Pipeline and tank maintenance crews often have to cut steel where residues rule out a flame. They need a portable magnetic crawler that draws an abrasive waterjet around a pipe, or along a tank or plate, at a steady speed. The buyer is a contractor who runs a fleet, repairs it in his own workshop and loses a shift whenever a machine stops.

The crews already have the pump. Water and garnet arrive premixed through one hose, 26 mm over its sleeve, with an M22 × 1.5 union and 24° cone (ISO 8434-1, 14S). Their stock carbide nozzle inserts have a 12 × 8 mm head, a 6 mm shank, 28.5 mm overall length and a 1.0 mm bore. The pump cabinet supplies 24 V, 5 A through a four-core GX20 plug. It dumps the pressure unless its safety relay sees 8.2 kΩ. A safety line is always attached. The machine works outdoors in spray and garnet slurry.

The maker builds cutting machines. It has general machining, sheet metal, welding and assembly, and regular suppliers of castings, forgings, mouldings, gears, rubber, coatings and circuit boards.

| Need | Target or limit |
|---|---|
| Surfaces | plate, and around the outside of pipes from DN150 up; any attitude; paint to 0.5 mm |
| Feed | 10 to 750 mm/min, both ways |
| Jet | 500 bar, 82 N thrust |
| Hose pull | 50 N |
| Nozzle stand-off | 3 to 5 mm |
| Bevel on plate | 0 to 30° |
| Sideways setting of the cut line | at least 80 mm |
| Height over plate when cutting | at most 260 mm |
| Mass without hose | at most 16 kg |
| Removal | one person, no power, hand pull under 300 N |
| Safety line load | 1,400 N |
| Air temperature | to 40 °C |
| Volume | 100 a year |
| Factory cost | under €2,800 |

**Design reasoning**

## What tries to pull it off the steel

At the 16 kg limit the crawler weighs 157 N. Climbing, it also drags 50 N of hose, and a jet leaning 30° adds 82 × sin 30° = 41 N. That is 248 N, or 9.9 N m at the treads of 80 mm wheels.

Hanging under a pipe is worse for the magnets. With the arm fully out, the jet line is 436 mm from the far wheels. Jet and hose peel with 132 N × 0.436 m = 58 N m, and the weight brings this to about 71 N m.

## Holding on to both a plate and a DN150 pipe

| Choice | Alternative | Why it loses |
|---|---|---|
| Magnets in the wheels | Magnets under the belly | Between axles 174 mm apart, a DN150 pipe rises 36 mm. Magnets that clear it are 36 mm off a flat plate. |
| Both axles driven | One driven axle | On wet steel (friction 0.25), two wheels at 650 N pull 325 N against 248 N, before the offset arm tries to slew the carriage. |
| Worms as the brake | Spur gearing and an electric brake | The brake is one more part to fail. Only 4.7 W is needed at the wheels, so the worms' losses are affordable. |
| Hose into the head's side | Hose in line from above | Nozzle, adapter and hose end in line stand at least 195 mm high, and a DN10 hose can't bend over in the 65 mm left under the 260 mm limit. |
| Sand-cast body | Milled from solid | A 240 × 162 × 74 mm block weighs 7.8 kg, and most of it becomes chips. Die-casting tools don't pay at 100 a year. |
| Arm set by hand | Powered arm | It is set once per cut; motors would spend the cost target on idle time. |

Each wheel is a 76 × 45 × 10 mm N42 ring between two 11 mm steel poles. I estimate 880 N of hold on bare plate and 650 N through 0.5 mm of paint on a 300 mm pipe, still to be tested; a DN150 pipe will give less. The wheel centres are 109 mm apart across the carriage, so the near pair resists peeling with 2 × 650 N × 0.109 m = 142 N m, twice the load. Its front wheel bears 365 N of 650 N, a margin of 1.8.

The axles are geared together and the wheels hardly skid, so unequal treads would wind up the drive. The knurled treads are therefore ground to 80 h5, and poles are renewed as a set of eight.

## From 3,000 rpm to 10 mm a minute

A 30 W motor with a 25:1 planetary head gives 2 N m at 120 rpm. It lies above a lengthwise shaft, joined by two 50-tooth gears. Two 40:1 worm sets turn the axles at 3 rpm: π × 80 × 3 = 754 mm/min. Before losses the worms give 2 × 40 = 80 N m, so the rated 15 N m needs only 19% efficiency. The 28 N m peak is for moments only.

The worms' lead angle is atan(1.25/26) = 2.8°, so they hold the crawler when power fails. At 10 mm/min the motor still turns at 40 rpm, and its encoder gives 40 × 64 / 60 = 43 counts a second for speed control.

Each axle runs in two sealed 15 × 32 × 9 mm bearings, with lip seals towards the slurry. The worm shaft has angular contact bearings in the end walls. Axle cases seat metal to metal and are located by a round and a diamond pin, so machining alone sets the worm centres at 38 mm.

## An arm that stays square to a pipe

The jet stands ahead of the front axle. To point at the centre of a DN150 pipe, the head tilts 31° with its tip trailing. The tip is then 6 mm off, and the post comes down to set the gap. On plate the head stands upright.

For a bevel, the L-shaped rod swings a quarter turn, and head tilt becomes bevel angle. At 30° the post drops 187 − 184 cos 30° − 4 = 24 mm. Swung clear of the post's knob, the rod has 57 − 10 − 17 = 30 mm before it lands on the sleeve.

- **Cross feed:** an 18 mm rod moves 100 mm by rack and pinion, 43 mm a turn. A key stops it turning and a cone collar locks it.
- **Post:** a toothed pad locks in 63 serrations, so the arm swings in steps of 5.7°. Even on a dry screw it should hold 23 N m against about 15.
- **Head tilt:** this has no steps, and a pin in a groove of the outer rod ends it at 32° either way. On a greased screw the sleeve's two lands alone give 0.15 × 2.7 × 2.1 kN × 10 mm = 8.5 N m against about 7.

## Slurry at 500 bar

Passages are 7 mm wide, which keeps 15 l/min at 6.5 m/s; the 5 mm throat at the insert sees 12.7 m/s. The head body, adapter and tube are tempered 420 stainless. At the tube's thinnest neck, 8.5 kN over 69 mm² gives 123 MPa, against 600 MPa yield. Tightening, notch and pressure cycles come on top, and must be added before the proof test. Bonded seals close the faces. The pieces are unlined and screw apart for replacement; their life in garnet is to be tested.

## Getting it off again

Pulled by its far handle, 195 mm from the near wheels, the crawler would need about 2 × 880 × 109 / 195 = 980 N. An M10 jack screw on that side lifts the far wheels first. It pushes with 1,450 N for about 4 N m on a spanner; an estimated 240 N on the handle then finishes the job.

## How the pieces are made

| Pieces | Material | Process and what it asks |
|---|---|---|
| Housing, three lids | A356 | sand cast with 1.5° draft; seats milled |
| Axle cases, slide bracket, jack bar | 6061-T6 | milled |
| Hubs, caps, magnet guards, ring nuts | 6061-T6 | turned |
| Poles | S235, nickel | turned, knurled, ground |
| Axles, worm spacers | 303 | turned |
| Seal spacers | 420 | turned, hardened, ground |
| Worm shaft, spur gears | C45 | turned; gears hobbed |
| Motor bracket | 5052 | laser cut, bent; soles and pilot machined together |
| Side plates, liners | 5052, acetal | laser cut |
| Rods, sleeves | 304 | turned, milled, welded |
| Head body, adapter, tube | 420 | turned, drilled |
| Nozzle cap | 316 | turned |
| Handles | 304 | bent |
| Lock collar | 7075-T6 | turned |
| Clamp screws and pads, feed pinion | 420 | turned; pads hardened, pinion hobbed |
| Knobs | 6061-T6 | turned, milled |
| Gaskets | sponge, soft NBR | laser cut |

Motor, worm sets, bearings, seals, magnets, controls and fasteners are bought.

## Hose, cable and stopping the jet

The crews' hose fits the adapter's M22 × 1.5, 14S cone. It hangs free from the head, and a wire stocking ties it to the outer rod in case the union fails. The electric cable plugs into the rear wall. No cable crosses a moving joint.

The speed board carries the 8.2 kΩ resistor and two relays in series. Both open the pump loop if the crawler tips, slews or falls, the motor stalls or the supply fails. A soft pad leads the motor driver's heat into the housing.

## Putting it together and repairing it

Handles and worm shaft go into the housing first. The axle cases, complete with wheels, bolt on from below. Motor and board go in from above; the three lids are drawn together on the bench and fitted as one. Side plates, jack and arm follow.

The crews' stock nozzle inserts fit, and change at the cap. Rod bushes pull out. Wheels are changed with the axle case off, which is slower than I would like. That stays open: the buyer must say whether he will stock complete axles.

## Check against the brief

| Target | Verdict |
|---|---|
| Plate, and around pipes from DN150 up | Met for clearance: 5 mm at the side plates' lobes, 11 mm under the jack. Run lengthwise, the axle cases would touch a DN150 pipe |
| Any attitude, 0.5 mm paint | To be tested; estimated margins 1.8 against peeling on a 300 mm pipe and 1.7 against slipping in a climb on wet steel with a square cut. DN150 gives less, still to be worked out |
| Feed 10–750 mm/min | Top speed not shown: 754 on new treads at the motor's rated speed, but 749 once they wear to 79.5 mm. A faster motor or lower gear ratio must give a reserve; steadiness at 10 to be tested |
| 500 bar, 82 N | To be proof-tested |
| Hose pull 50 N | Met by the sum at the head clamp, 10.5 N m against about 7 on a dry screw drawn up with the spanner; both clamps to be tested dry |
| Stand-off 3–5 mm | Set by post height; the longest drop for a square cut, about 9 mm on a DN400 pipe, is well within its 23 mm. Not shown under load: the arm's bending by jet and hose must be worked out |
| Bevel to 30° | Met for reach at 4 mm stand-off, with 24 mm of the post's 30 mm drop; not shown on a wet wall with the slides out |
| Cut line 80 mm | Met, 100 mm |
| Height 260 mm | Met, 224 mm in a square cut |
| Mass 16 kg | To be weighed; a tally of the pieces gives about 14.2 kg |
| Removal under 300 N | To be tested; estimate 240 N |
| Safety line 1,400 N | Met on rating: the M10 swivel eye carries 400 kg, or 3,920 N, in every direction. An M8 eye bolt carries 1,370 N, and only in a straight pull. The ring turns 8 mm clear of the cross rod; to be proof-tested in the housing |
| 40 °C, spray | To be tested |
| 100 a year | Met by processes without dedicated dies |
| €2,800 | Not costed; served by sand casting, one motor, bought worm sets and the hand-set arm |

Trade-offs, and what is still open:

- The axles are rigid, so weld beads on the track must be made flush. A grinder's sparks are as bad as a flame here, so they are filed or milled wet.
- At 45° the nozzle would stand 27 mm off plate. On a wet wall at that angle, the margin against slewing would be only about 1.1 with the slides out and 1.5 with them in. The pin therefore ends the head's tilt at 32°, just past the 31° that a DN150 pipe needs. The margin at 30° with the slides out is still to be worked out, so walls are bevelled with the slides in.
- Tightened by hand, the head clamp relies on a greased screw. A dry one gives 1.3 kN, and the lands then hold 0.15 × 2.7 × 1.3 kN × 10 mm = 5.3 N m against about 7. The knob therefore has two holes for a pin spanner, and is always drawn up with 3 N m. That doubles the force, and a dry screw then holds 0.15 × 2.7 × 2.6 kN × 10 mm = 10.5 N m.
- The hose must be lifted by hand while the cross feed is turned.
- The motor has brushes and the body is not explosion-rated, so it may work only in air tested free of gas. Residues can give off gas during the cut, so an explosion-rated gas detector hangs beside the crawler. The cabinet's plug goes into a switch box that stays by the cabinet, and an extension lead runs on to the crawler. At 10% of the lower explosive limit, or if the detector or its wire fails, the box cuts the 24 V, which also dumps the pressure. Detector, box and lead come with the crawler and count in its cost, but aren't in the model yet. The contractor has still to confirm that his gas rules allow this.

I won't release it for work until the magnets' hold on a painted DN150 pipe, the 500 bar parts, the eye, the tilt stops, both clamps and the gas cut-off are tested.

design.py (build123d, millimetres) builds the pieces and their assembly, and ends with product, the parts list, where each made piece names the folder of its shop programs. Its other words: bodies: what moves as one, the first standing still; joins: how the copies of a body hold; joints: a tree, each at 0 in the pose drawn; after: joints that move first; holds_by: the pair that keeps a setting, or hand, or load; lifted: off the floor for this move; stops: copies that meet at the end of a range; couples: gears, screws, belts and cables; rolls: how it runs on the floor; cables: drawn only; order: each copy with the way it comes from, and how far; show: about six seconds of the product at work; comes_out: pulls right out; slack: loose by nature, but captive; along: threaded on before the wire is fixed; yearly: how many are made in a year; spec: the ratings, loads, sizes and flows of such a product; turn: leaves its place by turning; drives: what moves each axis; tools: tool points with their payload; tolerances: datums, sizes and fits that matter, by piece. Part 1 of 4:

FILE: design.py
"""Magnetic crawler for abrasive waterjet cutting. x runs along the axles, +y is forward, the steel is z = 0."""

import math

from build123d import *


# ---- Threads and holes
PITCH = {2.5: 0.45, 3: 0.5, 4: 0.7, 5: 0.8, 6: 1.0, 8: 1.25, 10: 1.5}  # metric coarse
CLEAR = {2.5: 2.9, 3: 3.4, 4: 4.5, 5: 5.5, 6: 6.6}  # ISO 273 medium
FINE, STUD_RELIEF = 1.5, 2.3  # pitch of the fine threads from M14 up, and what their relief is under them (DIN 76)
POINT, JIG_POINT = 140, 118  # drill point angles: carbide, and on the drill press
SLIP = 0.04  # what a shaft is under its bore where it slips in or runs

# ---- Housing
BODY_L, BODY_W, CORNER_R = 240, 162, 3
BELLY, FLOOR = 60, 66  # underside and inner floor
LID_TOP, LID_T = 144, 10
LID_Z = LID_TOP - LID_T
RIM = LID_Z  # the lids seat on it, metal to metal
# The lid gasket is closed-cell sponge in a rebate of the rim, inside all screws. Squeezed by a third, it pushes with 0.3 N a mm,
# which bows the rear lid by under 0.02 between its screws
SPONGE_T, REBATE_W, REBATE = 3, 3, 2
GASKET_T, GASKET_GAP, GASKET_INSET = 1, 0.8, 0.3  # the seam gaskets, squeezed by a fifth
SHIM_T, SHIM_GAP = 0.5, 0.4  # the sealing washers of controls and lamp
WALL, DRAFT, CAST_R = 5, 1.5, 2
PAD_X = 67  # inner face of the pads that take the lid screws and the handles
PADS = [(-120, -107), (-61, -26), (40, 68), (107, 120)]  # from y to y
END_WALL, FRONT_SHELF, REAR_BOSS_TOP = 12.5, 116, 106  # the end walls round the worm shaft's bearings
WELL_X, WELL_R = (33.5, 73), 43.5  # wheel wells
SKIRT_R, SKIRT_Z = 29, 66  # the side walls clear the wheel nuts
SEAT_Y, RECESS = 53, 1  # the belly is machined beyond this y, and lies back between
WINDOW, WINDOW_R = (20, 38), 4  # where worm and wheel meet through the floor
SUMP_W, SUMP_R = 17, 29  # room for the lower spur gear
BOSS_D, CASE_BOSS_TOP = 13, 71
EYE_AT, TETHER_D = (52, 92), 10  # x, z of the tether eye on the front wall, where its ring turns 8 clear of the cross rod; its thread
SOCKET_AT, SOCKET_THREAD = (-47, 107.5), 20  # x, z of the GX20 socket, M20 x 1, on the rear wall

# ---- Lids
SEAMS, SEAM_GAP = (-40, 54), GASKET_GAP
LID_SCREW_X, LID_SCREW_END, LID_SCREW_SEAM = 75, 114, 7
LID_SCREW_YS = sorted([-LID_SCREW_END, LID_SCREW_END, *(y + s * LID_SCREW_SEAM for y in SEAMS for s in (-1, 1))])
LID_SCREWS = [(s * LID_SCREW_X, y) for y in LID_SCREW_YS for s in (-1, 1)]
LID_SPANS = {"rear": (-BODY_L / 2, SEAMS[0] - SEAM_GAP / 2), "middle": (SEAMS[0] + SEAM_GAP / 2, SEAMS[1] - SEAM_GAP / 2), "front": (SEAMS[1] + SEAM_GAP / 2, BODY_L / 2)}
LID_SINK_D, LID_SINK, LID_THREAD = 9.5, 5.5, 13
HOOD_R, HOOD_Z, HOOD_REAR, HOOD_EDGE_R = 42, 132, -58, 2
TUNNEL_R, TUNNEL_Z, TUNNEL_REAR = 38, 131, -46
# Two tie rods draw the three lids together on the bench, in line with the middle of the seam gaskets' area, until each seam is down to its gap
TIE_RODS, TIE_ROD_D, TIE_ROD_L, TIE_ROD_THREAD = [(s * 27, 150) for s in (-1, 1)], 4, 180, 6.5  # x, z
TIE_ROD_Y, NUT_SEAL = TUNNEL_REAR - TIE_ROD_THREAD, (4.5, 7, 1)  # bonded seal for M4
LID_POCKET_X, LID_POCKET_Y, LID_POCKET_R = 66.5, 110, 6
BUMP_Y, BUMP_X, BUMP_R, BUMP_H = 86, 47, 13, 8  # the boss on each flank of the front hood
PANEL_T, PANEL_PLAY = 3.5, 0.2  # the lid's thickness under the controls
SPEED_AT, DIRECTION_AT, LAMP_AT = (10, -86), (51, -86), (-58, -100)
BUSH_D, BUSH_L, PEG_X, PEG_D, PEG_DEPTH = 7, 7, 7.8, 3, 2  # M7 x 0.75 bush and locating peg of a 16 mm control
CONTROL_SEAT_D, LAMP_SEAT_D, LAMP_D, PANEL_NUT_T = 22, 15, 8, 2.8
LABEL_Y, LABEL_L, LABEL_ARC, LABEL_T = 7, 88, 104, 0.8  # rating plate: middle, length, degrees round the hood, thickness
LABEL_SCREW_Y, LABEL_SCREW_ANGLE = 40, 46
LABEL_SCREWS = [(LABEL_Y + s * LABEL_SCREW_Y, t * LABEL_SCREW_ANGLE) for s in (-1, 1) for t in (-1, 1)]

# ---- Side plates and handles
PLATE_T, LINER_T = 3, 2
PLATE_TOP, PLATE_REAR, PLATE_TAB_Z, PLATE_KNEE_Y, PLATE_NOSE_Z = 95, -128, 57, 94, 67
LOBE_R, ARCH_R, PLATE_CORNER_R = 35, 61, 2
PLATE_SCREW_Z, PLATE_DOWEL, PLATE_DOWEL_D = 77, (16, 86), 3
RIVET_D, RIVET_Z, RIVET_FRONT, RIVET_REAR = 3, 17, (116, 60), (-114, 88)
DIMPLE_D, DIMPLE = 6, 2.5  # room for the rear rivet's inner head
HANDLE_D, HANDLE_Y, HANDLE_Z, HANDLE_OUT = 9, 53, 111, 60
HANDLE_CRANK_AT, HANDLE_CRANK, HANDLE_R = 24, 18, 12
# Each leg is bonded in a socket right through wall and pad, which 390 N on the grip presses with 46 MPa
HANDLE_IN, HANDLE_SOCKET_D = BODY_W / 2 - PAD_X, HANDLE_D + 0.1
# The rear socket is round and locates the handle. The front one is a level slot: it takes the bent legs' span within 0.9 either way, and bears the lift on its flats
HANDLE_SLOT = (HANDLE_SOCKET_D + 1.6, HANDLE_SOCKET_D)
HANDLE_SCREW_IN, HANDLE_SCREW_L, HANDLE_SPOT_D, HANDLE_SPOT = 8, 16, 4.2, 2.5  # a set screw comes down from the rim into each leg
HANDLE_SCREWS = [(s * (BODY_W / 2 - HANDLE_SCREW_IN), t * HANDLE_Y) for s in (-1, 1) for t in (-1, 1)]

# ---- Wheels and axles
WHEEL_D, AXLE_Y = 80, 87
AXLE_Z = WHEEL_D / 2
AXLE_D, AXLE_BEARING = 15, (15, 32, 9)  # bearing 6002-2RS
# Each wheel is one N42 ring between two wide poles. By a field calculation it holds 880 N on bare plate, and 650 N through 0.5 of paint on a 300 pipe.
# Under such a pipe, with both slides right out, weight, jet and hose peel with 71 N m about the far wheels: the near wheels hold 142 N m, and the front one
# bears 365 N. In a sheer climb on wet steel (friction 0.25) the wheels hold 1.7 times the loads of a square cut. At 45 degrees, past the tilt stops, they would hold only 1.1 times,
# and 1.5 times with both slides in, which is how a wall is bevelled. The axles are rigid, so weld beads on the track are ground flush; a rocking axle would
# halve the hold against peeling. The crawler always runs on its tether.
# The axles are geared together and the wheels grip too hard to skid, so all treads are ground to one size. A jig centres both poles of a wheel by their
# treads on the hub's bore while the glue cures, and worn poles are renewed as a set of eight
POLE_T, POLES, MAGNET = 11, 2, (45, 76, 10)
HUB_D = MAGNET[0] - 0.2  # room for the magnet's tolerance, the glue and the hub's growth in the sun
POLE_BORE, GUARD_RING = HUB_D + 0.1, (MAGNET[1] + 0.3, WHEEL_D - 1, MAGNET[2] - 0.2)
HUB_THREAD_D, HUB_FLANGE_D, HUB_NOSE_D = 40, 52, 22
HUB_HOLE_D, HUB_HOLE_R, HUB_HOLES, HUB_HOLE_DEPTH = 9, 15.8, 7, 28
RING_NUT_D, RING_NUT_T, RING_NUT_PIN_R, RING_NUT_PIN_D = 52, 6, 23, 3
WORM_WHEEL_HUB_D, WORM_WHEEL_L, WORM_WHEEL_FACE = 26, 19, 11
WORM_WHEEL_D, WEB_D, WEB_T = 53.4, 40, 5
SPACER_D, SPACER_L = 20, 8
AXLE_SEAL = (20, 28, 6)
BEARING_X = WORM_WHEEL_L / 2 + SPACER_L  # inner face of each axle bearing
CAP_X = BEARING_X + AXLE_BEARING[2]
HUB_X = CAP_X + SPACER_L
HUB_NOSE, HUB_SHOULDER, HUB_BOSS, HUB_L = 1, 4, 34, 42.5
STACK = POLES * POLE_T + MAGNET[2]
# A screw in each end of the axle draws hub, spacers, bearing and worm wheel against its collar; the end stays 1 inside the hub, which takes up their tolerances.
WASHER_X, AXLE_WASHER_D, AXLE_WASHER_T, AXLE_THREAD = HUB_X + HUB_BOSS, 22, 3, 10
AXLE_END = WASHER_X - 1
KEY_W, KEY_SINK, KEYWAY_TO = 5, 3, 9.8  # DIN 6885, 5 x 5
WHEEL_KEY_L, WHEEL_KEY_X, WORM_KEY_L = 20, 46.5, 16
# Cases and caps seat metal to metal, on flange sealant, so that machined sizes alone set the worms' centre distance and the bearings' float.
CASE_X, CASE_TOP, CASE_R, CASE_POCKET_W, CASE_POCKET_R = 29, BELLY - AXLE_Z, 33, 20, 29
CASE_BOLTS = [(s * 21, t * 26) for s in (-1, 1) for t in (-1, 1)]
CASE_BOLT_SEAT, CASE_SINK_D, CASE_THREAD = -12, 10, 10
CASE_DOWELS, CASE_DOWEL_D, CASE_DOWEL_DEPTH = [(s * 12, -29) for s in (-1, 1)], 4, 6.5
# Of each pair, one is a round dowel and one a diamond pin, whose lands lie across the line between them: it squares the axle, and gives way to the holes' distance
CASE_DOWEL_L, CASE_DOWEL_ZONE = 12, 0.02  # the pins' length, and their holes' position zone
DIAMOND_LAND, DIAMOND_W, DIAMOND_PRESS = 1, 3.2, 0.02  # its r6 shank is tight in every H7 hole, so that it stays clocked
AXLE_CAP_D, CAP_T, AXLE_CAP_FLAT, CAP_BORE = 55, 5, CASE_TOP - 0.5, 24
AXLE_CAP_SCREWS = [(21.5 * math.cos(math.radians(a)), 21.5 * math.sin(math.radians(a))) for a in (60, 180, 300)]  # up, across
CAP_SINK_D, CAP_THREAD, END_FLOAT = 9, 8.5, 0.1  # the caps stop short of the bearings, so that no screw loads the balls
PLATE_SCREWS = [(y, PLATE_SCREW_Z) for y in (-AXLE_Y, 0, AXLE_Y)]
RIVETS = [RIVET_FRONT, (AXLE_Y, RIVET_Z), (-AXLE_Y, RIVET_Z), RIVET_REAR]

# ---- Lift-off jack, on the side away from the arm and midway between the axles, where it meets any pipe squarely
# With the head raised and swung in, 4 N m on a spanner give the 1,450 N that tip the crawler about its near wheels, with or without power. The screw's head
# seats when the far wheels are 6 off flat plate and hold 75 N each; 240 N on the far handle then peel it off. It is let down onto the steel in the same way.
JACK_D, JACK_L, JACK_AF, JACK_HEAD, JACK_X = 10, 70, 16, 6.4, 104
JACK_BAR, JACK_BAR_W, JACK_BAR_T, JACK_SEAT = (50, 113), 18, 12, BELLY - 1  # from x to x; its top passes under the side plate's arch
JACK_BOLT_XS, JACK_PAD_W, JACK_BOSS_W, JACK_BOSS_TOP = (57, 69), 22, 15, 69
JACK_TIP = JACK_SEAT - JACK_BAR_T  # run back, it clears pipes from DN125 up
JACK_STROKE = JACK_L - JACK_BAR_T

# ---- Drive: 25:1 planetary head, 1:1 spur pair, 40:1 worms; 3,000 rpm give 3 rpm, or 750 mm a minute
PRESSURE_ANGLE, BACKLASH = 20, 0.12
WORM_MODULE, WORM_TEETH, WORM_PITCH_D = 1.25, 40, 26
WORM_LEAD = math.pi * WORM_MODULE
LEAD_ANGLE = math.degrees(math.atan(WORM_MODULE / WORM_PITCH_D))  # under 3 degrees: the worms are the brake
WORM_D, WORM_ROOT_D = WORM_PITCH_D + 2 * WORM_MODULE, WORM_PITCH_D - 2.5 * WORM_MODULE
WORM_GAP = WORM_LEAD / 2 + BACKLASH - 2.5 * WORM_MODULE * math.tan(math.radians(PRESSURE_ANGLE))  # at the root
WORM_L, WORM_HUB_D, WORM_HUB_L = 24, 20, 12
WORM_CENTRES = (WORM_MODULE * WORM_TEETH + WORM_PITCH_D) / 2
HOB_OVERSIZE = 4  # the wheel's hobbed gaps are arcs, so much wider in radius than the worm
WORM_Z = AXLE_Z + WORM_CENTRES
WORM_Y = AXLE_Y - WORM_L / 2
SHAFT_D, SHAFT_FLAT, SHAFT_FLAT_L, SHAFT_SHOULDER, SHAFT_END = 12, 5, 10, WORM_Y - WORM_HUB_L, 117.5
SHAFT_KEY_W, SHAFT_KEY_L, SHAFT_KEY_SINK, SHAFT_KEYWAY_TO, SHAFT_KEY_Y = 3, 16, 1.8, 6.4, 76  # DIN 6885, 3 x 3
WORM_BEARING, WORM_BEARING_Y, WORM_SPACER_D = (10, 30, 9), 108, 16  # bearing 7200-2RS, angular contact
WORM_SHIM, WORM_END_PLAY = (22, 30, 0.5), 0.06  # DIN 988: it lies under the cap, and is picked to leave this play
WORM_CAP_D, WORM_CAP_FLAT, WORM_CAP_Y = 54, 17.5, BODY_L / 2  # the caps seat metal to metal, on flange sealant
WORM_CAP_SPIGOT = WORM_CAP_Y - WORM_BEARING_Y - WORM_BEARING[2] - WORM_SHIM[2] - WORM_END_PLAY / 2
WORM_CAP_SCREWS = [(0, 22), (-22, 0), (0, -22)]  # down, across
SPUR_MODULE, SPUR_TEETH, SPUR_FACE, SPUR_HUB_D, SPUR_HUB_L, SPUR_Y = 1, 50, 10, 22, 10, -43
SPUR_HOLE_D, SPUR_HOLE_R, SPUR_HOLES = 8, 15.5, 8
SPUR_SCREW = SPUR_FACE + SPUR_HUB_L / 2
MOTOR_Z, MOTOR_Y = WORM_Z + SPUR_MODULE * SPUR_TEETH, -16
GEARBOX_D, GEARBOX_L, MOTOR_D, MOTOR_L, MOTOR_SHAFT_L = 56, 48, 52, 70, 28
MOTOR_BOSS_D, MOTOR_BOSS_L, MOTOR_PCD, MOTOR_THREAD, MOTOR_TAG_X, ENCODER_D, ENCODER_L = 32, 4, 44, 10, 17, 20, 9
MOTOR_SCREWS = [(s * MOTOR_PCD / math.sqrt(8), t * MOTOR_PCD / math.sqrt(8)) for s in (-1, 1) for t in (-1, 1)]
# After bending, the bracket's soles are milled and its pilot is bored H7 in one set-up. With the housing's pads and bores, the spur gears'
# centre distance holds within 0.15: their tips would meet the roots at 0.25 under, and at 0.15 over the contact ratio is 1.6.
BRACKET_T, BRACKET_SKIM, BRACKET_BEND_R, BRACKET_Z, BRACKET_TOP_R = 5, 1, 7, 70, 30
BRACKET_SOLE, BRACKET_AXIS = BRACKET_T - BRACKET_SKIM, MOTOR_Z - BRACKET_Z  # the feet's thickness, and the motor's height over the soles
BRACKET_LEG, BRACKET_FOOT, BRACKET_NOTCH, BRACKET_KNEE = (24, 46), 38, 26, 20  # legs from x to x; lengths from the upright's face and heights from the feet
BRACKET_SCREWS = [(s * 38, y) for s in (-1, 1) for y in (18, 31)]
BRACKET_PAD, BRACKET_PAD_AT = (BRACKET_LEG[1] - BRACKET_LEG[0] + 4, BRACKET_FOOT), (sum(BRACKET_LEG) / 2, MOTOR_Y + BRACKET_FOOT / 2 + 2)
TIE_Y, GEARBOX_TIE_Y, LEAD_D = 60, 26, 1.8

# ---- Electrics
GUARD_Z, GUARD_T, GUARD_SIZE, STANDOFF_L = 96, 1.5, (86, 48), 6
BOARD_Y, BOARD_SIZE, BOARD_T, BOARD_R = -81, (82, 44), 1.6, 2
BOARD_HOLES, BOARD_HOLE_D, GUARD_THREAD = [(s * 36, t * 16) for s in (-1, 1) for t in (-1, 1)], 3.2, 6
BOARD_Z = GUARD_Z + GUARD_T + STANDOFF_L
# A soft pad, squeezed under the bridge driver, leads its heat to the guard and on through the posts to the housing
BRIDGE_AT, THERMAL_PAD = (9, 13), (18, 16, STANDOFF_L + 1)
# JST series: pitch, the header's length beyond its outer pins, its width and height, and the height when mated
PLUG_SERIES = {"PH": (2, 3.9, 4.5, 6, 8), "XH": (2.5, 4.9, 5.75, 7, 9.8), "VH": (3.96, 3.9, 8.5, 9.4, 16.5)}
PLUG_PINS_Y, MOTOR_PIN_HOLE_D = 0.5, 1.7  # the pins stand off a header's middle
# No two plugs are alike in series and ways, so each lead fits its own header only
PLUGS = {  # piece, x, y, series, ways
    "supply": ("Two-way plug", -24, -15, "XH", 2),
    "lamp": ("Lamp plug", -13, -15, "PH", 2),
    "speed": ("Three-way plug", 8, -15, "XH", 3),
    "direction": ("Switch plug", 22, -15, "PH", 3),
    "motor": ("Motor plug", 24, 15, "VH", 2),
    "encoder": ("Four-way plug", 24, 4, "XH", 4),
    "pump": ("Pump plug", -34, -3, "PH", 4),  # the loop takes the outer two ways
}

# ---- Control knobs: skirt diameter, hexagon across flats, crown diameter, height
SPEED_KNOB, DIRECTION_KNOB = (21, 15, 12, 12), (24, 17, 15, 14)
KNOB_GAP, KNOB_SKIRT, KNOB_HEX, KNOB_DISH = 0.5, 1.5, 8, 1
KNOB_NUT_D, KNOB_NUT_H, KNOB_BORE, KNOB_BORE_H, KNOB_SCREW_Z = 12.5, 3, 6, 8.5, 5.6

# ---- Cross feed; lengths along the rod count from the pinion
ROD_D, ROD_Y, ROD_Z, FEED_X, ROD_END, FEED_TRAVEL = 18, 141, 130, -64, 124, 50
RACK_MODULE, PINION_TEETH, PINION_FACE, RACK_GAPS = 0.8, 17, 10, 47
RACK_Y = ROD_D / 2 - RACK_MODULE
PINION_Y = RACK_Y + RACK_MODULE * PINION_TEETH / 2
PINION_SHAFT_D, PINION_TOP, PINION_ROOM_D, PINION_FLAT = 10, 42, 16, 4
PINION_ROOM_TOP = PINION_FACE / 2 + 0.1
GUIDE_D, GUIDE_FROM, GUIDE_TO = 28, -16, 36
ROD_BUSH, ROD_BUSH_PRESS = (ROD_D, 20, 10), 0.08  # ISO 3547, one at each end of the guide; they come oversize for their seat
PINION_BLOCK_W, PINION_BLOCK_R, PINION_BOSS_D, PINION_BOSS_TOP = 24, 7, 19, 22
FOOT_Y, FOOT_T, FOOT_Z, FOOT_R = BODY_L / 2 - ROD_Y, 5, -49, 6.5
FOOT_SCREWS = [(x, z) for x in (-6, 28) for z in (-30, -42)]
GUIDE_BELLY, GUIDE_KEY_X, GUIDE_KEY, SLOT_DEPTH = -18, 13, (20, 6), 3  # the key takes 25 N m about the rod at 105 MPa
KEY_FLANGE, KEY_FLANGE_T, KEY_SCREW_XS = (44, 12), 3, (-16, 16)
GUIDE_KEY_H = SLOT_DEPTH - 0.2 - ROD_D / 2 - GUIDE_BELLY
ROD_SLOT = (2 * FEED_TRAVEL + GUIDE_KEY[0], GUIDE_KEY[1])
COLLAR_D, COLLAR_L, COLLAR_X, COLLAR_HOLE = 46, 16, -27, 19
NOSE_THREAD, NOSE_RELIEF_D, NOSE_CONE_D, NOSE_TIP_D = 27, 24.4, 24.4, 22.8  # M27 x 1.5
NOSE_RELIEF, NOSE_THREAD_END, NOSE_CONE, NOSE_END = (-20, -23), -33.5, -36.5, -41
SLIT_W, SLIT_FROM = 1, -18  # with its 10 degree cone greased, 45 N on the lever holds about 250 N along the rod
LEVER_D, LEVER_TO, LEVER_AT, LEVER_ANGLE, LEVER_PIN_D, LEVER_PIN_L = 7, 53, 10, 26, 6, 7
FEED_KNOB_D, FEED_KNOB_H, FEED_KNOB_HUB_D, FEED_KNOB_CROWN_D, FEED_KNOB_DISH_D, FEED_KNOB_BUTTON_D = 50, 32, 20, 40, 16, 9
FEED_KNOB_RIM, FEED_KNOB_LOBES, SCALLOP_R, SCALLOP_AT, FEED_SCREW_Z = (23, 30), 8, 8, 29.5, 8
FEED_KNOB_Z = PINION_BOSS_TOP + 0.2

# ---- Post, outer rod and their sleeves
POST_X, POST_D, POST_H, POST_LIFT, SWING = -222, 20, 57, 25, -4
SLEEVE_D, POST_SLEEVE_L, HEAD_SLEEVE_L = 27, 34, 38
SPARE_D, SPARE_PITCH = 8, 1  # the spare thread in the head sleeve
# A second bore, away from the screw, makes the rod wedge between two lands at 77 degrees: with friction 0.15 they press with 2.7 times the screw's force.
# 1.5 N m on the knurled knob give 2.1 kN on the greased screw, and 1.3 kN on a dry one; 3 N m on a pin spanner give a dry one 2.6 kN
RELIEF_D, RELIEF_AT = 19.8, 0.5
# The post has a straight knurl (DIN 82 RAA 1) where the pad meets it, and the pad's hardened teeth lock in it every 5.7 degrees. Even on a dry screw,
# (1.35 on the 45 degree flanks + 0.15 x 2.7) x 1.3 kN x 10 mm = 23 N m would only begin to lift them; jet, hose and the arm's weight ask 15 N m
SERRATIONS, SERRATION_DEPTH, PAD_TEETH, PAD_TOOTH_H = 63, 0.45, 7, 0.35
# The head tilts without steps on the plain outer rod. The jet's line meets that rod, so only hose and weight twist it, with 7 N m; its clamp holds 10 to 11 N m.
POST_GROOVE_D, POST_GROOVE_W, POST_CLIP_T = 19, 1.3, 1.2  # DIN 471 for 20
POST_CLIP_Z = -POST_SLEEVE_L / 2 - POST_LIFT
POST_END = POST_CLIP_Z - 4
OUTER_L, OUTER_STUD_D, OUTER_STUD_L, HEAD_AT, TILT = 142, 16, 17, 86, -12
HEAD_SLIDE, BEVEL, SWING_RANGE = (-30.2, 23.8), 32, 90  # on flat plate the nozzle keeps its 4 mm up to 33 degrees
# A pin in the head's sleeve runs in a groove along the outer rod's underside, and ends the tilt either way. The groove stays clear of the clamp's lands,
# and runs out at the rod's end, so that the head slides on; the pin's tip passes over the stud
TILT_PIN_D, TILT_PIN_L, TILT_PIN_TIP, TILT_GROOVE_D, TILT_GROOVE_FROM = 3, 8, 8.2, 16, 50
DISC_D, DISC_T, DISC_TOP, DISC_HUB_D, DISC_HUB_L, DISC_PIN_R = 47, 9, 26, 14, 2, 16  # heights from the rod
CLAMP_D, CLAMP_PITCH, CLAMP_SHANK_D, CLAMP_SHANK_L, CLAMP_PRESS = 6, 0.75, 8, 8, 0.05
CLAMP_PAD_D, CLAMP_PAD_T, CLAMP_PAD_PLAY, CLAMP_TIP_D = 8, 3, 0.1, 2.5  # a toothed saddle between the screw's small tip and the rod
CLAMP_BOSS_D, CLAMP_BOSS_H, CLAMP_SPIGOT_D, CLAMP_SPIGOT = 15, 7, 12, 3
POST_DROP = POST_H - POST_D / 2 - DISC_D / 2
SERRATED = (-POST_LIFT - CLAMP_PAD_D / 2 - 1, POST_DROP + CLAMP_PAD_D / 2 + 1)  # from z to z on the post

# ---- Head; depths count down from the outer rod's axis
SOCKET_AF, SOCKET_NECK_D, SOCKET_HEX, HEAD_TOP = 30, 20, 20, 41
HEAD_D, HEAD_END = 32, 98
HEAD_STUD_D, HEAD_STUD_L, HEAD_THREAD, HEAD_DRILLED = 14, 17.5, 19.5, 22.5  # M14 x 1.5
HEAD_SHIM = (14, 20, 0.5)  # DIN 988, picked so that the inlet faces back when the stud is tight
SOCKET_END = HEAD_TOP - HEAD_SHIM[2]
INLET_AT, INLET_TURN, INLET_FLAT, INLET_FLAT_END = 59, 15, 11.5, 77
PORT_D, PORT_THREAD, PORT_DEPTH, PORT_STUD_L = 14, 12, 15.5, 11.5  # M14 x 1.5 hydraulic ports; 500 bar shears their threads with 55 MPa
PASSAGE_D, PASSAGE_BACK = 7, 2.5  # the slurry runs at 6.5 m/s, and turns in the blind end of the inlet port, behind its stud
SEAL_BORE, SEAL_D, SEAL_T = 14.7, 21, 1.5  # bonded seal for M14
SEAL_RECESS_D, SEAL_RECESS = SEAL_D + 0.2, 1  # centres each seal by its steel ring
INLET_SEAT = INLET_FLAT - SEAL_RECESS
ADAPTER_AF, ADAPTER_HEX, UNION_D, UNION_L = 30, 24, 22, 17  # M22 x 1.5 with a 24 degree cone, ISO 8434-1 size 14S
UNION_CONE_D, UNION_CONE_L, UNION_SEAT_D, UNION_SOCKET = 16.3, 5.4, 14, 8
TUBE_D, TUBE_L, TUBE_AF, TUBE_FLATS = 19, 26, 17, (6, 18)
TUBE_COLLAR_D, TUBE_COLLAR_L = 22, 3  # covers the whole seal
TUBE_STUD_D, TUBE_STUD_L, TUBE_NOSE_D, TUBE_NOSE_L = 16, 13, 12, 17
O_RING, O_RING_SEAT_D, O_RING_SEAT = (6, 1.5), 9, 1.2
NOZZLE_D, NOZZLE_CONE_L, NOZZLE_TIP_D, TIP, NOZZLE_GAP = 21, 25, 10, 184, 1
NOZZLE_AF, NOZZLE_FLATS = 18, (20, 31)  # for the spanner, below the thread
THROAT_D, THROAT_L = 5, 5  # the passage's last length, as wide as the insert's mouth
INSERT_HEAD_L, INSERT_D, ORIFICE_D = 8, 6, 1.0  # 1 mm at 50 MPa passes 15 litres a minute
TUBE_TOP = HEAD_END + SEAL_T
TUBE_END = TUBE_TOP + TUBE_L + TUBE_STUD_L + TUBE_NOSE_L
NOZZLE_TOP = TUBE_TOP + TUBE_L + NOZZLE_GAP
ADAPTER_AT = INLET_SEAT + SEAL_T
UNION_END = ADAPTER_AT + ADAPTER_HEX + UNION_L

# ---- Hose and its stocking
UNION_NUT_D, UNION_NUT_AF, UNION_NUT_TURN = 36, 32, 85  # round, with two flats
UNION_NUT, STEM_D, FERRULE_D, FERRULE = (40, 63), 16, 24, (77, 118)  # from the head's axis
HOSE_D = 26  # DN10 in its abrasion sleeve
HOSE_WAY, HOSE_END = [(-269, -19, 152), (-248, -61, 139), (-211, -113, 100), (-177, -162, 56), (-152, -212, 24)], (-130, -400, HOSE_D / 2)
MESH_WIRE_D, MESH_WIRES, MESH_LAY = 2, 6, 114
TAIL_WAY, TAIL_R, TAIL_TWIST = [(-314, 27, 146), (-342, 47, 138), (-355, 74, 135)], 5, 50
EYE_X, EYE_ANGLE, EYE_YAW, EYE_R, EYE_TOP, ROPE_R, ROPE_LAY = OUTER_L - 6.2, 38, 10, 15, 10, 3, 42  # it leans on the dome nut
SWAGE_D, SWAGE = 17, (28, 68)

# ---- Frames
LOW = (Align.CENTER, Align.CENTER, Align.MIN)
HIGH = (Align.CENTER, Align.CENTER, Align.MAX)


def frame(origin, z_dir, x_dir):
    return Location(Plane(origin=origin, x_dir=x_dir, z_dir=z_dir))


UP, DOWN = (0, 0, 1), (0, 0, -1)
AXLES = [Location((0, -AXLE_Y, AXLE_Z), (0, 0, 180)), Location((0, AXLE_Y, AXLE_Z))]
AXLE_ENDS = [axle * frame((0, 0, 0), (s, 0, 0), UP) for axle in AXLES for s in (1, -1)]
WORM_ENDS = [frame((0, 0, WORM_Z), (0, s, 0), DOWN) for s in (-1, 1)]
MOTOR = frame((0, MOTOR_Y, MOTOR_Z), (0, -1, 0), (1, 0, 0))
FEED = Location((FEED_X, ROD_Y, ROD_Z))
COLLAR = FEED * Rot(-LEVER_ANGLE, 0, 0) * frame((COLLAR_X, 0, 0), (-1, 0, 0), (0, -1, 0))
PINION = FEED * Location((0, PINION_Y, 0), (0, 0, -90))
POST = Location((POST_X, ROD_Y, ROD_Z))
ELBOW = POST * Location((0, 0, POST_H), (0, 0, SWING))
OUTER = ELBOW * frame((0, 0, 0), (-1, 0, 0), DOWN)
HEAD = ELBOW * Location((-HEAD_AT, 0, 0), (TILT, 0, 0))
HEAD_TUBE = HEAD * frame((0, 0, 0), (-1, 0, 0), DOWN)
LANCE = HEAD * Rot(0, 0, INLET_TURN) * frame((0, 0, 0), DOWN, (0, -1, 0))
INLET = LANCE * frame((0, 0, INLET_AT), (1, 0, 0), (0, 1, 0))
SOCKET = frame((SOCKET_AT[0], -BODY_L / 2, SOCKET_AT[1]), (0, -1, 0), (1, 0, 0))
BOARD = Location((0, BOARD_Y, BOARD_Z))
GEARS = [frame((0, SPUR_Y, WORM_Z), (0, 1, 0), UP), frame((0, SPUR_Y, MOTOR_Z), (0, 1, 0), UP) * Rot(0, 0, 180 / SPUR_TEETH)]
EYE = OUTER * Location((0, 0, EYE_X), (0, 0, 90 - EYE_ANGLE)) * Rot(EYE_YAW, 0, 0)


def on_hood(y, angle, out=0):
    """A place on the hood, so many degrees from its crown, with z pointing out."""
    return Location((0, y, HOOD_Z), (0, angle, 0)) * Pos(0, 0, HOOD_R + out)


# ---- Features that many pieces share
def broken(corners):
    """Corners (diameter, z) of a turned outline; a third number chamfers that corner."""
    points = []
    for before, corner, after in zip([corners[-1], *corners], corners, [*corners[1:], corners[0]]):
        for d, z, *_ in (before, after) if len(corner) == 3 else ():
            share = corner[2] / math.hypot((d - corner[0]) / 2, z - corner[1])
            points.append((corner[0] + (d - corner[0]) * share, corner[1] + (z - corner[1]) * share))
        points += [corner] * (len(corner) == 2)
    return points


def spin(corners, mode=Mode.ADD):
    """Revolves an outline about z."""
    with BuildSketch(Plane.XZ) as half:
        with BuildLine():
            Polyline([(d / 2, z) for d, z in broken(corners)], close=True)
        make_face()
    revolve(half.sketch, Axis.Z, mode=mode)


def ring(inner, outer, low, high, edge=0.3):
    """The outline of a plain ring with broken edges."""
    return [(inner, low, edge), (outer, low, edge), (outer, high, edge), (inner, high, edge)]


def rod(d, low, high, mode=Mode.ADD):
    with Locations((0, 0, low)):
        Cylinder(d / 2, high - low, align=LOW, mode=mode)


def hexagon(across, low, high, mode=Mode.ADD):
    with BuildSketch(Plane.XY.offset(low)) as section:
        RegularPolygon(across / 2, 6, major_radius=False)
    extrude(section.sketch, high - low, mode=mode)


def point(d, angle=POINT):
    """How far a drill's point runs ahead of its full diameter."""
    return d / 2 / math.tan(math.radians(angle / 2))


def drill(d, depth, blind=False, angle=POINT):
    """A hole down from each current place."""
    Cylinder(d / 2, depth, align=HIGH, mode=Mode.SUBTRACT)
    if blind:
        with Locations((0, 0, -depth)):
            Cone(0, d / 2, point(d, angle), align=HIGH, mode=Mode.SUBTRACT)


def tap(d, depth):
    """A blind thread, drilled three pitches deeper."""
    drill(d, depth)
    drill(d - PITCH[d], depth + 3 * PITCH[d], blind=True)


def drafted(size, at, high, radius=3, mode=Mode.ADD):
    """A cast pad: its top has this size, and it widens downward by the draft."""
    with BuildPart() as pad:
        with BuildSketch(Plane.XY.offset(at[2])):
            with Locations(at[:2]):
                RectangleRounded(*size, radius)
        extrude(amount=-high)
        draft(pad.faces().filter_by(Axis.Z, reverse=True), Plane.XY.offset(at[2]), DRAFT)
    add(pad.part, mode=mode)


def teeth(module, count, addendum=1):
    """The section of an involute gear, with a tooth on +x."""
    pitch, alpha = module * count / 2, math.radians(PRESSURE_ANGLE)
    base, root, tip = pitch * math.cos(alpha), pitch - 1.25 * module, pitch + addendum * module
    involute = lambda r: math.tan(a := math.acos(min(base / r, 1))) - a
    half = lambda r: math.pi / 2 / count - BACKLASH / 2 / pitch + involute(pitch) - involute(r)
    polar = lambda r, a: (r * math.cos(a), r * math.sin(a))
    radii = [max(root, base), pitch, tip]
    with BuildSketch() as section:
        with BuildLine():
            for k in range(count):
                middle, gap = math.tau * k / count, math.pi / count
                for s in (-1, 1):
                    ThreePointArc([polar(r, middle + s * half(r)) for r in radii])
                    if root < base:
                        Line(polar(root, middle + s * half(base)), polar(base, middle + s * half(base)))
                ThreePointArc([polar(tip, middle + s * half(tip)) for s in (-1, 0, 1)])
                ThreePointArc([polar(root, middle + a) for a in (half(root), gap, 2 * gap - half(root))])
        make_face()
    return section.sketch


def keyway(length, to=KEYWAY_TO, wide=KEY_W, side=Align.MIN):
    """A hub's keyway, on +x unless side says otherwise."""
    Box(to, wide, 2 * length, align=(side, Align.CENTER, Align.CENTER), mode=Mode.SUBTRACT)


def spanner_flats(across, span):
    with Locations([(s * across, 0, sum(span) / 2) for s in (-1, 1)]):
        Box(across, 2 * across, span[1] - span[0], mode=Mode.SUBTRACT)


# ---- Housing and lids
def rim_opening():
    with BuildSketch() as opening:
        Rectangle(BODY_W - 2 * WALL, BODY_L - 2 * WALL)
        for y0, y1 in PADS:
            with Locations([(s * (PAD_X + WALL * 2), (y0 + y1) / 2) for s in (-1, 1)]):
                Rectangle(WALL * 4, y1 - y0, mode=Mode.SUBTRACT)
        fillet(opening.vertices(), 3.9)
    return opening.sketch


def rebate_outline():
    with BuildSketch() as outline:
        add(rim_opening())
        offset(amount=REBATE_W, kind=Kind.INTERSECTION)
    return outline.sketch


def drum(centre, along, radius, width, widest):
    """A cast drum about a level axis; its flat sides have draft, and it is as wide as given at the height widest."""
    lean = math.tan(math.radians(DRAFT)) * (1 if widest > 0 else -1)
    low, high = (width / 2 + (z - widest) * lean for z in (-radius - 1, radius + 1))
    place = frame(centre, along, UP)
    with BuildPart() as part:
        with BuildSketch(Plane(place) * Location(Plane.XZ)):
            Polygon((-radius - 1, -low), (radius + 1, -high), (radius + 1, high), (-radius - 1, low), align=None)
        extrude(amount=radius + 1, both=True)
        with Locations(place):
            Cylinder(radius, 2 * width, mode=Mode.INTERSECT)
    return part.part


def housing_room(stock=0):
    """The cast hollow of the housing; stock raises the pads that are milled afterwards."""
    hump_x, far = WELL_X[0] - WALL, BODY_W
    with BuildPart() as room:
        extrude(Pos(0, 0, FLOOR) * rim_opening(), RIM + stock - FLOOR, dir=UP)
        draft(room.faces().filter_by(Axis.Z, reverse=True), Plane.XY.offset(RIM), -DRAFT)
        fillet(room.edges().group_by(Axis.Z)[0], CAST_R)
        for s in (-1, 1):
            for t in (-1, 1):
                add(drum((s * (hump_x + far / 2), t * AXLE_Y, AXLE_Z), (1, 0, 0), WELL_R + WALL, far, -0.01), mode=Mode.SUBTRACT)
            drafted(BRACKET_PAD, (s * BRACKET_PAD_AT[0], BRACKET_PAD_AT[1], BRACKET_Z + stock), 10, mode=Mode.SUBTRACT)
        drafted((far, 2 * END_WALL), (0, BODY_L / 2, FRONT_SHELF), FRONT_SHELF - BELLY, mode=Mode.SUBTRACT)
        drafted((2 * WELL_X[0] - 3, 2 * END_WALL), (0, -BODY_L / 2, REAR_BOSS_TOP), REAR_BOSS_TOP - BELLY, mode=Mode.SUBTRACT)
        drafted((BODY_W / 2 - BRACKET_SCREWS[-1][0], JACK_BOSS_W), ((BODY_W / 2 + BRACKET_SCREWS[-1][0]) / 2, 0, JACK_BOSS_TOP), 10, mode=Mode.SUBTRACT)
        for x, y in BOARD_HOLES:
            drafted((BOSS_D, BOSS_D), (x, BOARD_Y + y, GUARD_Z + stock), GUARD_Z - BELLY, 5, Mode.SUBTRACT)
        for x, y in CASE_BOLTS:
            if y < 0:
                for t in (-1, 1):
                    drafted((BOSS_D + 8, BOSS_D), (x + math.copysign(4, x), t * (AXLE_Y + y), CASE_BOSS_TOP), 10, 5, Mode.SUBTRACT)
        add(drum((0, SPUR_Y + SPUR_FACE / 2, WORM_Z), (0, 1, 0), SUMP_R, SUMP_W, 0.01))
    return room.part


def housing_sump():
    """The bulge under the lower spur gear; it clears pipes from DN125 up."""
    with BuildPart() as sump:
        add(drum((0, SPUR_Y + SPUR_FACE / 2, WORM_Z), (0, 1, 0), SUMP_R + WALL, SUMP_W + 2 * WALL, 0.01))
    return sump.part


def jack_pad(stock=0):
    """The seat of the jack's bar under the belly; it widens upward by the draft."""
    with BuildPart() as pad:
        drafted((BODY_W / 2 + stock - JACK_BAR[0], JACK_PAD_W), ((BODY_W / 2 + stock + JACK_BAR[0]) / 2, 0, stock - JACK_SEAT), BELLY + RECESS - JACK_SEAT + stock, 2)
        mirror(about=Plane.XY, mode=Mode.REPLACE)
    return pad.part


def housing_wells():
    """What the wheels and their nuts take from the housing's underside."""
    with BuildPart() as wells:
        for s in (-1, 1):
            for t in (-1, 1):
                add(drum((s * sum(WELL_X) / 2, t * AXLE_Y, AXLE_Z), (1, 0, 0), WELL_R, WELL_X[1] - WELL_X[0] + 1, -0.01))
                with BuildSketch(Plane.YZ.offset(s * (WELL_X[1] - WALL))):
                    with Locations((t * AXLE_Y, AXLE_Z)):
                        Circle(SKIRT_R)
                    with Locations((t * (AXLE_Y + WELL_R / 2), AXLE_Z)):
                        Rectangle(WELL_R, 2 * (SKIRT_Z - AXLE_Z))
                extrude(amount=s * 4 * WALL)
    return wells.part


def handle_slot(side):
    """The socket of a handle's front leg, on the left (-1) or right (1) wall."""
    with BuildSketch(Plane.YZ.offset(side * BODY_W / 2)) as slot:
        with Locations((HANDLE_Y, HANDLE_Z)):
            SlotOverall(*HANDLE_SLOT)
    return slot.sketch


def make_housing():
    with BuildPart() as housing:
        with BuildSketch(Plane.XY.offset(BELLY)):
            RectangleRounded(BODY_W, BODY_L, CORNER_R)
        extrude(amount=RIM - BELLY)
        with Locations((0, 0, BELLY)):
            Box(2 * BODY_W, 2 * SEAT_Y, 2 * RECESS, mode=Mode.SUBTRACT)
        add(housing_sump())
        add(jack_pad())
        split(bisect_by=Plane.YZ.offset(BODY_W / 2), keep=Keep.BOTTOM)
        add(housing_room(), mode=Mode.SUBTRACT)
        add(housing_wells(), mode=Mode.SUBTRACT)
        # from above: the gasket's rebate, lid screws, board posts and handle screws
        extrude(Pos(0, 0, RIM) * rebate_outline(), REBATE, dir=DOWN, mode=Mode.SUBTRACT)
        with Locations([(x, y, RIM) for x, y in LID_SCREWS]):
            tap(5, LID_THREAD)
        with Locations([(x, BOARD_Y + y, GUARD_Z) for x, y in BOARD_HOLES]):
            tap(3, GUARD_THREAD)
        with Locations([(x, y, RIM) for x, y in HANDLE_SCREWS]):
            drill(4, RIM - HANDLE_Z)
        # from below: windows, bolts and dowels of the axle cases, and the screws of motor bracket and jack
        with BuildSketch(Plane.XY.offset(BELLY)):
            with GridLocations(0, 2 * AXLE_Y, 1, 2):
                RectangleRounded(*WINDOW, WINDOW_R)
        extrude(amount=FLOOR - BELLY, mode=Mode.SUBTRACT)
        for axle in AXLES:
            with Locations([axle * frame((x, y, CASE_TOP), DOWN, (1, 0, 0)) for x, y in CASE_BOLTS if y > 0]):
                tap(5, CASE_THREAD)
            with Locations([axle * frame((x, y, CASE_TOP), DOWN, (1, 0, 0)) for x, y in CASE_BOLTS if y < 0]):
                drill(5, CASE_BOSS_TOP - BELLY)
            with Locations([axle * frame((x, y, CASE_TOP), DOWN, (1, 0, 0)) for x, y in CASE_DOWELS]):
                drill(CASE_DOWEL_D, FLOOR - BELLY)
        with Locations([(x, MOTOR_Y + y, BRACKET_Z) for x, y in BRACKET_SCREWS]):
            drill(5, BRACKET_Z - BELLY)
        with Locations([(x, 0, JACK_BOSS_TOP) for x in JACK_BOLT_XS]):
            drill(5, JACK_BOSS_TOP - JACK_SEAT)
        # from the ends: bearing seats, cap screws, slide bracket, tether eye and socket
        for end in WORM_ENDS:
            with Locations(end * Pos(0, 0, BODY_L / 2)):
                drill(WORM_BEARING[1], END_WALL + 2)
                Cone(WORM_BEARING[1] / 2 - 0.5, WORM_BEARING[1] / 2 + 0.5, 1, align=HIGH, mode=Mode.SUBTRACT)
                with Locations(WORM_CAP_SCREWS):
                    drill(4, END_WALL + 2)
        with Locations([frame((FEED_X + x, BODY_L / 2, ROD_Z + z), (0, 1, 0), UP) for x, z in FOOT_SCREWS]):
            drill(6, END_WALL + 3)
            drill(6 - PITCH[6], END_WALL + 6, blind=True)
        with Locations(frame((EYE_AT[0], BODY_L / 2, EYE_AT[1]), (0, 1, 0), UP)):
            drill(TETHER_D, END_WALL + 3)
        with Locations(SOCKET):
            drill(SOCKET_THREAD, WALL + 2)
        # from the sides: handles and side plates
        for s in (-1, 1):
            side = lambda y, z: frame((s * BODY_W / 2, y, z), (s, 0, 0), UP)
            with Locations(side(-HANDLE_Y, HANDLE_Z)):
                drill(HANDLE_SOCKET_D, HANDLE_IN + 2)
            extrude(handle_slot(s), HANDLE_IN + 2, dir=(-s, 0, 0), mode=Mode.SUBTRACT)
            with Locations([side(*at) for at in PLATE_SCREWS]):
                drill(6, BODY_W / 2 - WELL_X[1] + 1)
            with Locations(side(*PLATE_DOWEL)):
                drill(PLATE_DOWEL_D, WALL + 2)
            with Locations(side(*RIVET_REAR)):
                drill(DIMPLE_D, DIMPLE, blind=True)
    return housing.part


def hood(radius, centre, y0, y1, above):
    """A length of barrel above a level; its ends lean in by the draft."""
    lean = (centre + radius + 1 - above) * math.tan(math.radians(DRAFT))
    with BuildPart() as barrel:
        with BuildSketch(Plane.YZ):
            Polygon((y0, above), (y1, above), (y1 - lean, centre + radius + 1), (y0 + lean, centre + radius + 1), align=None)
        extrude(amount=radius + 1, both=True)
        with Locations(frame((0, 0, centre), (0, 1, 0), DOWN)):
            Cylinder(radius, 2 * BODY_L, mode=Mode.INTERSECT)
    return barrel.part


def lid_top(stock=0):
    """The outside of the three lids as one, before it is trimmed to their outlines."""
    with BuildPart() as top:
        add(hood(HOOD_R, HOOD_Z, HOOD_REAR, BODY_L / 2, LID_TOP - 1))
        fillet(top.edges().filter_by(GeomType.ELLIPSE), HOOD_EDGE_R)
        with Locations((0, 0, LID_TOP)):
            Box(2 * BODY_W, 2 * BODY_L, LID_T + stock, align=HIGH)
        fillet(top.faces().filter_by_position(Axis.Z, LID_TOP, LID_TOP).sort_by(SortBy.AREA)[-1].inner_wires().edges(), CAST_R)
        add(drum((0, BUMP_Y, LID_TOP + BUMP_H - BUMP_R), (1, 0, 0), BUMP_R, 2 * BUMP_X, -0.01))
        split(bisect_by=Plane.XY.offset(LID_Z - stock))
    return top.part


def lid_room(stock=0):
    """The cast hollow under all three lids."""
    with BuildPart() as tunnel:
        add(hood(TUNNEL_R, TUNNEL_Z, TUNNEL_REAR, BODY_L / 2 - WALL, LID_Z - stock))
        fillet(tunnel.edges().filter_by(GeomType.ELLIPSE), CAST_R)
    with BuildPart() as room:
        drafted((2 * LID_POCKET_X, 2 * LID_POCKET_Y), (0, 0, LID_TOP - WALL), LID_T - WALL + stock, LID_POCKET_R)
        fillet(room.edges().group_by(Axis.Z)[-1], CAST_R)
        add(tunnel.part)
    return room.part


def lid_plan(which):
    y0, y1 = LID_SPANS[which]
    with BuildSketch() as plan:
        RectangleRounded(BODY_W, BODY_L, CORNER_R)
        with Locations((0, (y0 + y1) / 2)):
            Rectangle(2 * BODY_W, y1 - y0, mode=Mode.INTERSECT)
    return plan.sketch


def lid_screws(which):
    return [(x, y) for x, y in LID_SCREWS if LID_SPANS[which][0] < y < LID_SPANS[which][1]]

def lid(which):
    with BuildPart() as part:
        extrude(Pos(0, 0, LID_Z) * lid_plan(which), 2 * HOOD_R)
        add(lid_top(), mode=Mode.INTERSECT)
        add(lid_room(), mode=Mode.SUBTRACT)
        with Locations([(x, y, LID_TOP) for x, y in lid_screws(which)]):
            CounterBoreHole(CLEAR[5] / 2, LID_SINK_D / 2, LID_SINK, LID_T)
    return part.part


def make_front_lid():
    with BuildPart() as part:
        add(lid("front"))
        with Locations([frame((x, BODY_L / 2, z), (0, 1, 0), UP) for x, z in TIE_RODS]):
            drill(CLEAR[TIE_ROD_D], WALL + 2)
    return part.part


def make_middle_lid():
    with BuildPart() as part:
        add(lid("middle"))
        with Locations([on_hood(y, angle) for y, angle in LABEL_SCREWS]):
            drill(2.5, WALL + 1)
    return part.part


def make_rear_lid():
    with BuildPart() as part:
        add(lid("rear"))
        with Locations([frame((x, TUNNEL_REAR + 1, z), (0, 1, 0), UP) for x, z in TIE_RODS]):  # from ahead of the drafted wall
            tap(TIE_ROD_D, TIE_ROD_THREAD + 1)
        with Locations([frame((x, y, LID_TOP - PANEL_T), DOWN, (1, 0, 0)) for x, y in (SPEED_AT, DIRECTION_AT)]):
            Cylinder(CONTROL_SEAT_D / 2, LID_T - PANEL_T, align=LOW, mode=Mode.SUBTRACT)
            drill(BUSH_D + PANEL_PLAY, PANEL_T)
            with Locations((PEG_X, 0)):
                drill(PEG_D, PEG_DEPTH, blind=True)
        with Locations(frame((*LAMP_AT, LID_TOP - PANEL_T), DOWN, (1, 0, 0))):
            Cylinder(LAMP_SEAT_D / 2, LID_T - PANEL_T, align=LOW, mode=Mode.SUBTRACT)
            drill(LAMP_D + PANEL_PLAY, PANEL_T)
    return part.part


def make_lid_gasket():
    with BuildPart() as gasket:
        with BuildSketch():
            add(rebate_outline())
            add(rim_opening(), mode=Mode.SUBTRACT)
        extrude(amount=SPONGE_T)
    return gasket.part


def seam_outline():
    """The lids' section at a seam: x across, y up."""
    with BuildSketch() as seam:
        for centre, radius, wide, high, mode in ((HOOD_Z, HOOD_R - GASKET_INSET, BODY_W - 2 * GASKET_INSET, LID_T - GASKET_INSET, Mode.ADD), (TUNNEL_Z, TUNNEL_R, 2 * LID_POCKET_X, LID_T - WALL, Mode.SUBTRACT)):
            with Locations((0, centre)):
                Circle(radius, mode=mode)
            with Locations((0, LID_Z)):
                Rectangle(wide, 2 * high, mode=mode)
        split(bisect_by=Plane.XZ.offset(-LID_Z), keep=Keep.BOTTOM)
        fillet([v for v in seam.vertices() if v.Y > LID_Z + 1 and (abs(v.X) > LID_POCKET_X - 1) == (v.Y < LID_TOP - 1)], CAST_R)
    return seam.sketch


def make_seam_gasket():
    with BuildPart() as gasket:
        extrude(seam_outline(), GASKET_T, dir=UP)
    return gasket.part


def make_rating_plate():
    """About the hood's axis, which is y."""
    with BuildPart() as plate:
        with BuildSketch(Plane.YZ.rotated((0, -LABEL_ARC / 2, 0))):
            with Locations((0, HOOD_R + LABEL_T / 2)):
                Rectangle(LABEL_L, LABEL_T)
        revolve(axis=Axis.Y, revolution_arc=LABEL_ARC)
        with Locations([Pos(0, -LABEL_Y, -HOOD_Z) * on_hood(y, angle, LABEL_T) for y, angle in LABEL_SCREWS]):
            drill(CLEAR[2.5], 2 * LABEL_T)
    return plate.part


def side_outline():
    """Side plate and liner in the flat: y along, z up. The arch clears small pipes."""
    rise = math.sqrt((LOBE_R + ARCH_R) ** 2 - AXLE_Y**2)
    share = ARCH_R / (LOBE_R + ARCH_R)
    meet = (AXLE_Y * share, AXLE_Z - rise + rise * share)
    end = AXLE_Y + LOBE_R
    with BuildSketch() as outline:
        with BuildLine():
            edge = Polyline((-end, AXLE_Z), (-end, PLATE_TAB_Z - 3), (PLATE_REAR, PLATE_TAB_Z + 3), (PLATE_REAR, PLATE_TOP), (PLATE_KNEE_Y, PLATE_TOP), (end, PLATE_NOSE_Z), (end, AXLE_Z))
            for s in (-1, 1):
                ThreePointArc((s * end, AXLE_Z), (s * AXLE_Y, AXLE_Z - LOBE_R), (s * meet[0], meet[1]))
            ThreePointArc(meet, (0, AXLE_Z - rise + ARCH_R), (-meet[0], meet[1]))
        make_face()
        fillet([v for v in outline.vertices() if v.Y > meet[1] + 5 and v.Y > AXLE_Z + 1], PLATE_CORNER_R)
        for places, d in ((PLATE_SCREWS, CLEAR[6]), (RIVETS, RIVET_D + 0.2), ([PLATE_DOWEL], PLATE_DOWEL_D + 0.2)):
            with Locations(places):
                Circle(d / 2, mode=Mode.SUBTRACT)
    return outline.sketch


def make_side_plate():
    with BuildPart() as plate:
        extrude(side_outline(), PLATE_T, dir=UP)
    return plate.part


def make_side_liner():
    with BuildPart() as liner:
        extrude(side_outline(), LINER_T, dir=UP)
    return liner.part


def make_handle():
    """The housing's wall is x = 0."""
    rise = (HANDLE_OUT - HANDLE_CRANK_AT) * math.tan(math.radians(HANDLE_CRANK))
    leg = [(-HANDLE_IN, 0), (HANDLE_CRANK_AT, 0), (HANDLE_OUT, rise)]
    with BuildPart() as handle:
        with BuildLine():
            FilletPolyline([(x, -HANDLE_Y, z) for x, z in leg] + [(x, HANDLE_Y, z) for x, z in leg[::-1]], radius=HANDLE_R)
        with BuildSketch(Plane.YZ.offset(-HANDLE_IN)):
            with Locations((-HANDLE_Y, 0)):
                Circle(HANDLE_D / 2)
        sweep()
        chamfer(handle.edges().group_by(Axis.X)[0], 0.5)
        with Locations([(-HANDLE_SCREW_IN, s * HANDLE_Y, HANDLE_D / 2) for s in (-1, 1)]):
            drill(HANDLE_SPOT_D, HANDLE_SPOT, blind=True, angle=JIG_POINT)
    return handle.part


def jack_bar_outline():
    with BuildSketch() as outline:
        with Locations((sum(JACK_BAR) / 2, 0)):
            RectangleRounded(JACK_BAR[1] - JACK_BAR[0], JACK_BAR_W, CORNER_R)
    return outline.sketch


def make_jack_bar():
    """Its top, z = 0, bears on the housing's belly."""
    with BuildPart() as bar:
        extrude(jack_bar_outline(), JACK_BAR_T, dir=DOWN)
        with Locations((JACK_X, 0)):
            drill(JACK_D, JACK_BAR_T)
        with Locations([frame((x, 0, -JACK_BAR_T), DOWN, (1, 0, 0)) for x in JACK_BOLT_XS]):
            CounterBoreHole(CLEAR[5] / 2, LID_SINK_D / 2, LID_SINK, JACK_BAR_T)
    return bar.part


# ---- Axles and wheels
def case_section():
    """The axle case across its axle: round below, and flat where it meets the housing."""
    with BuildSketch() as section:
        Circle(CASE_R)
        Rectangle(2 * CASE_R, CASE_TOP, align=(Align.CENTER, Align.MIN))
        split(bisect_by=Plane.XZ.offset(-CASE_TOP), keep=Keep.TOP)
    return section.sketch


def make_axle_case():
    """About its axle, which is x."""
    swing = CASE_POCKET_R - CASE_POCKET_W / 2
    with BuildPart() as case:
        extrude(Plane.YZ * case_section(), CASE_X, both=True)
        with BuildSketch():
            SlotCenterToCenter(2 * swing, CASE_POCKET_W, rotation=90)
        extrude(amount=CASE_TOP, mode=Mode.SUBTRACT)
        with BuildSketch():
            SlotCenterToCenter(2 * swing, CASE_POCKET_W, rotation=90)
            split(bisect_by=Plane.XZ)
        revolve(axis=Axis.X, revolution_arc=180, mode=Mode.SUBTRACT)
        for s in (-1, 1):
            with Locations(frame((s * CASE_X, 0, 0), (s, 0, 0), UP)):
                drill(AXLE_BEARING[1], CASE_X)
                Cone(AXLE_BEARING[1] / 2 - 0.5, AXLE_BEARING[1] / 2 + 0.5, 1, align=HIGH, mode=Mode.SUBTRACT)
                with Locations(AXLE_CAP_SCREWS):
                    tap(4, CAP_THREAD)
        with Locations([(x, y, CASE_TOP) for x, y in CASE_BOLTS]):
            drill(CLEAR[5], CASE_TOP + CASE_R)
        with Locations([(x, y, CASE_BOLT_SEAT) for x, y in CASE_BOLTS]):
            drill(CASE_SINK_D, CASE_R)
        with Locations([(x, y, CASE_TOP) for x, y in CASE_DOWELS]):
            drill(CASE_DOWEL_D, CASE_DOWEL_DEPTH)
            drill(CASE_DOWEL_D - 0.2, CASE_DOWEL_DEPTH + 1, blind=True)
    return case.part


AXLE_HALF = [(AXLE_D, CAP_X), (AXLE_D - SLIP, CAP_X + 1), (AXLE_D - SLIP, AXLE_END, 0.6), (0, AXLE_END)]
AXLE_COLLAR = [(AXLE_D, WORM_WHEEL_L / 2), (SPACER_D, WORM_WHEEL_L / 2, 0.3), (SPACER_D, BEARING_X, 0.3), (AXLE_D, BEARING_X)]
AXLE = [(d, -z, *edge) for d, z, *edge in AXLE_HALF[::-1]] + AXLE_COLLAR + AXLE_HALF
AXLE_KEYS = [(-WHEEL_KEY_X, WHEEL_KEY_L), (0, WORM_KEY_L), (WHEEL_KEY_X, WHEEL_KEY_L)]


def make_axle():
    with BuildPart() as axle:
        spin(AXLE)
        with BuildSketch(Plane.YZ.offset(AXLE_D / 2 - KEY_SINK)):
            for z, length in AXLE_KEYS:
                with Locations((0, z)):
                    SlotOverall(length, KEY_W, rotation=90)
        extrude(amount=KEY_SINK + 1, mode=Mode.SUBTRACT)
        with Locations([frame((0, 0, s * AXLE_END), (0, 0, s), (1, 0, 0)) for s in (-1, 1)]):
            tap(6, AXLE_THREAD)
    return axle.part


AXLE_WASHER = ring(CLEAR[6], AXLE_WASHER_D, 0, AXLE_WASHER_T)


def make_axle_washer():
    with BuildPart() as washer:
        spin(AXLE_WASHER)
    return washer.part


SPACER = ring(AXLE_D + 0.1, SPACER_D, 0, SPACER_L, 0.5)


def make_spacer():
    """Hardened and plunge-ground: the outer ones are the lip seals' tracks (DIN 3760)."""
    with BuildPart() as spacer:
        spin(SPACER)
    return spacer.part


AXLE_SPIGOT_D, AXLE_SPIGOT, SEAL_SEAT = AXLE_BEARING[1] - SLIP, CASE_X - CAP_X - END_FLOAT, CAP_T - AXLE_SEAL[2]
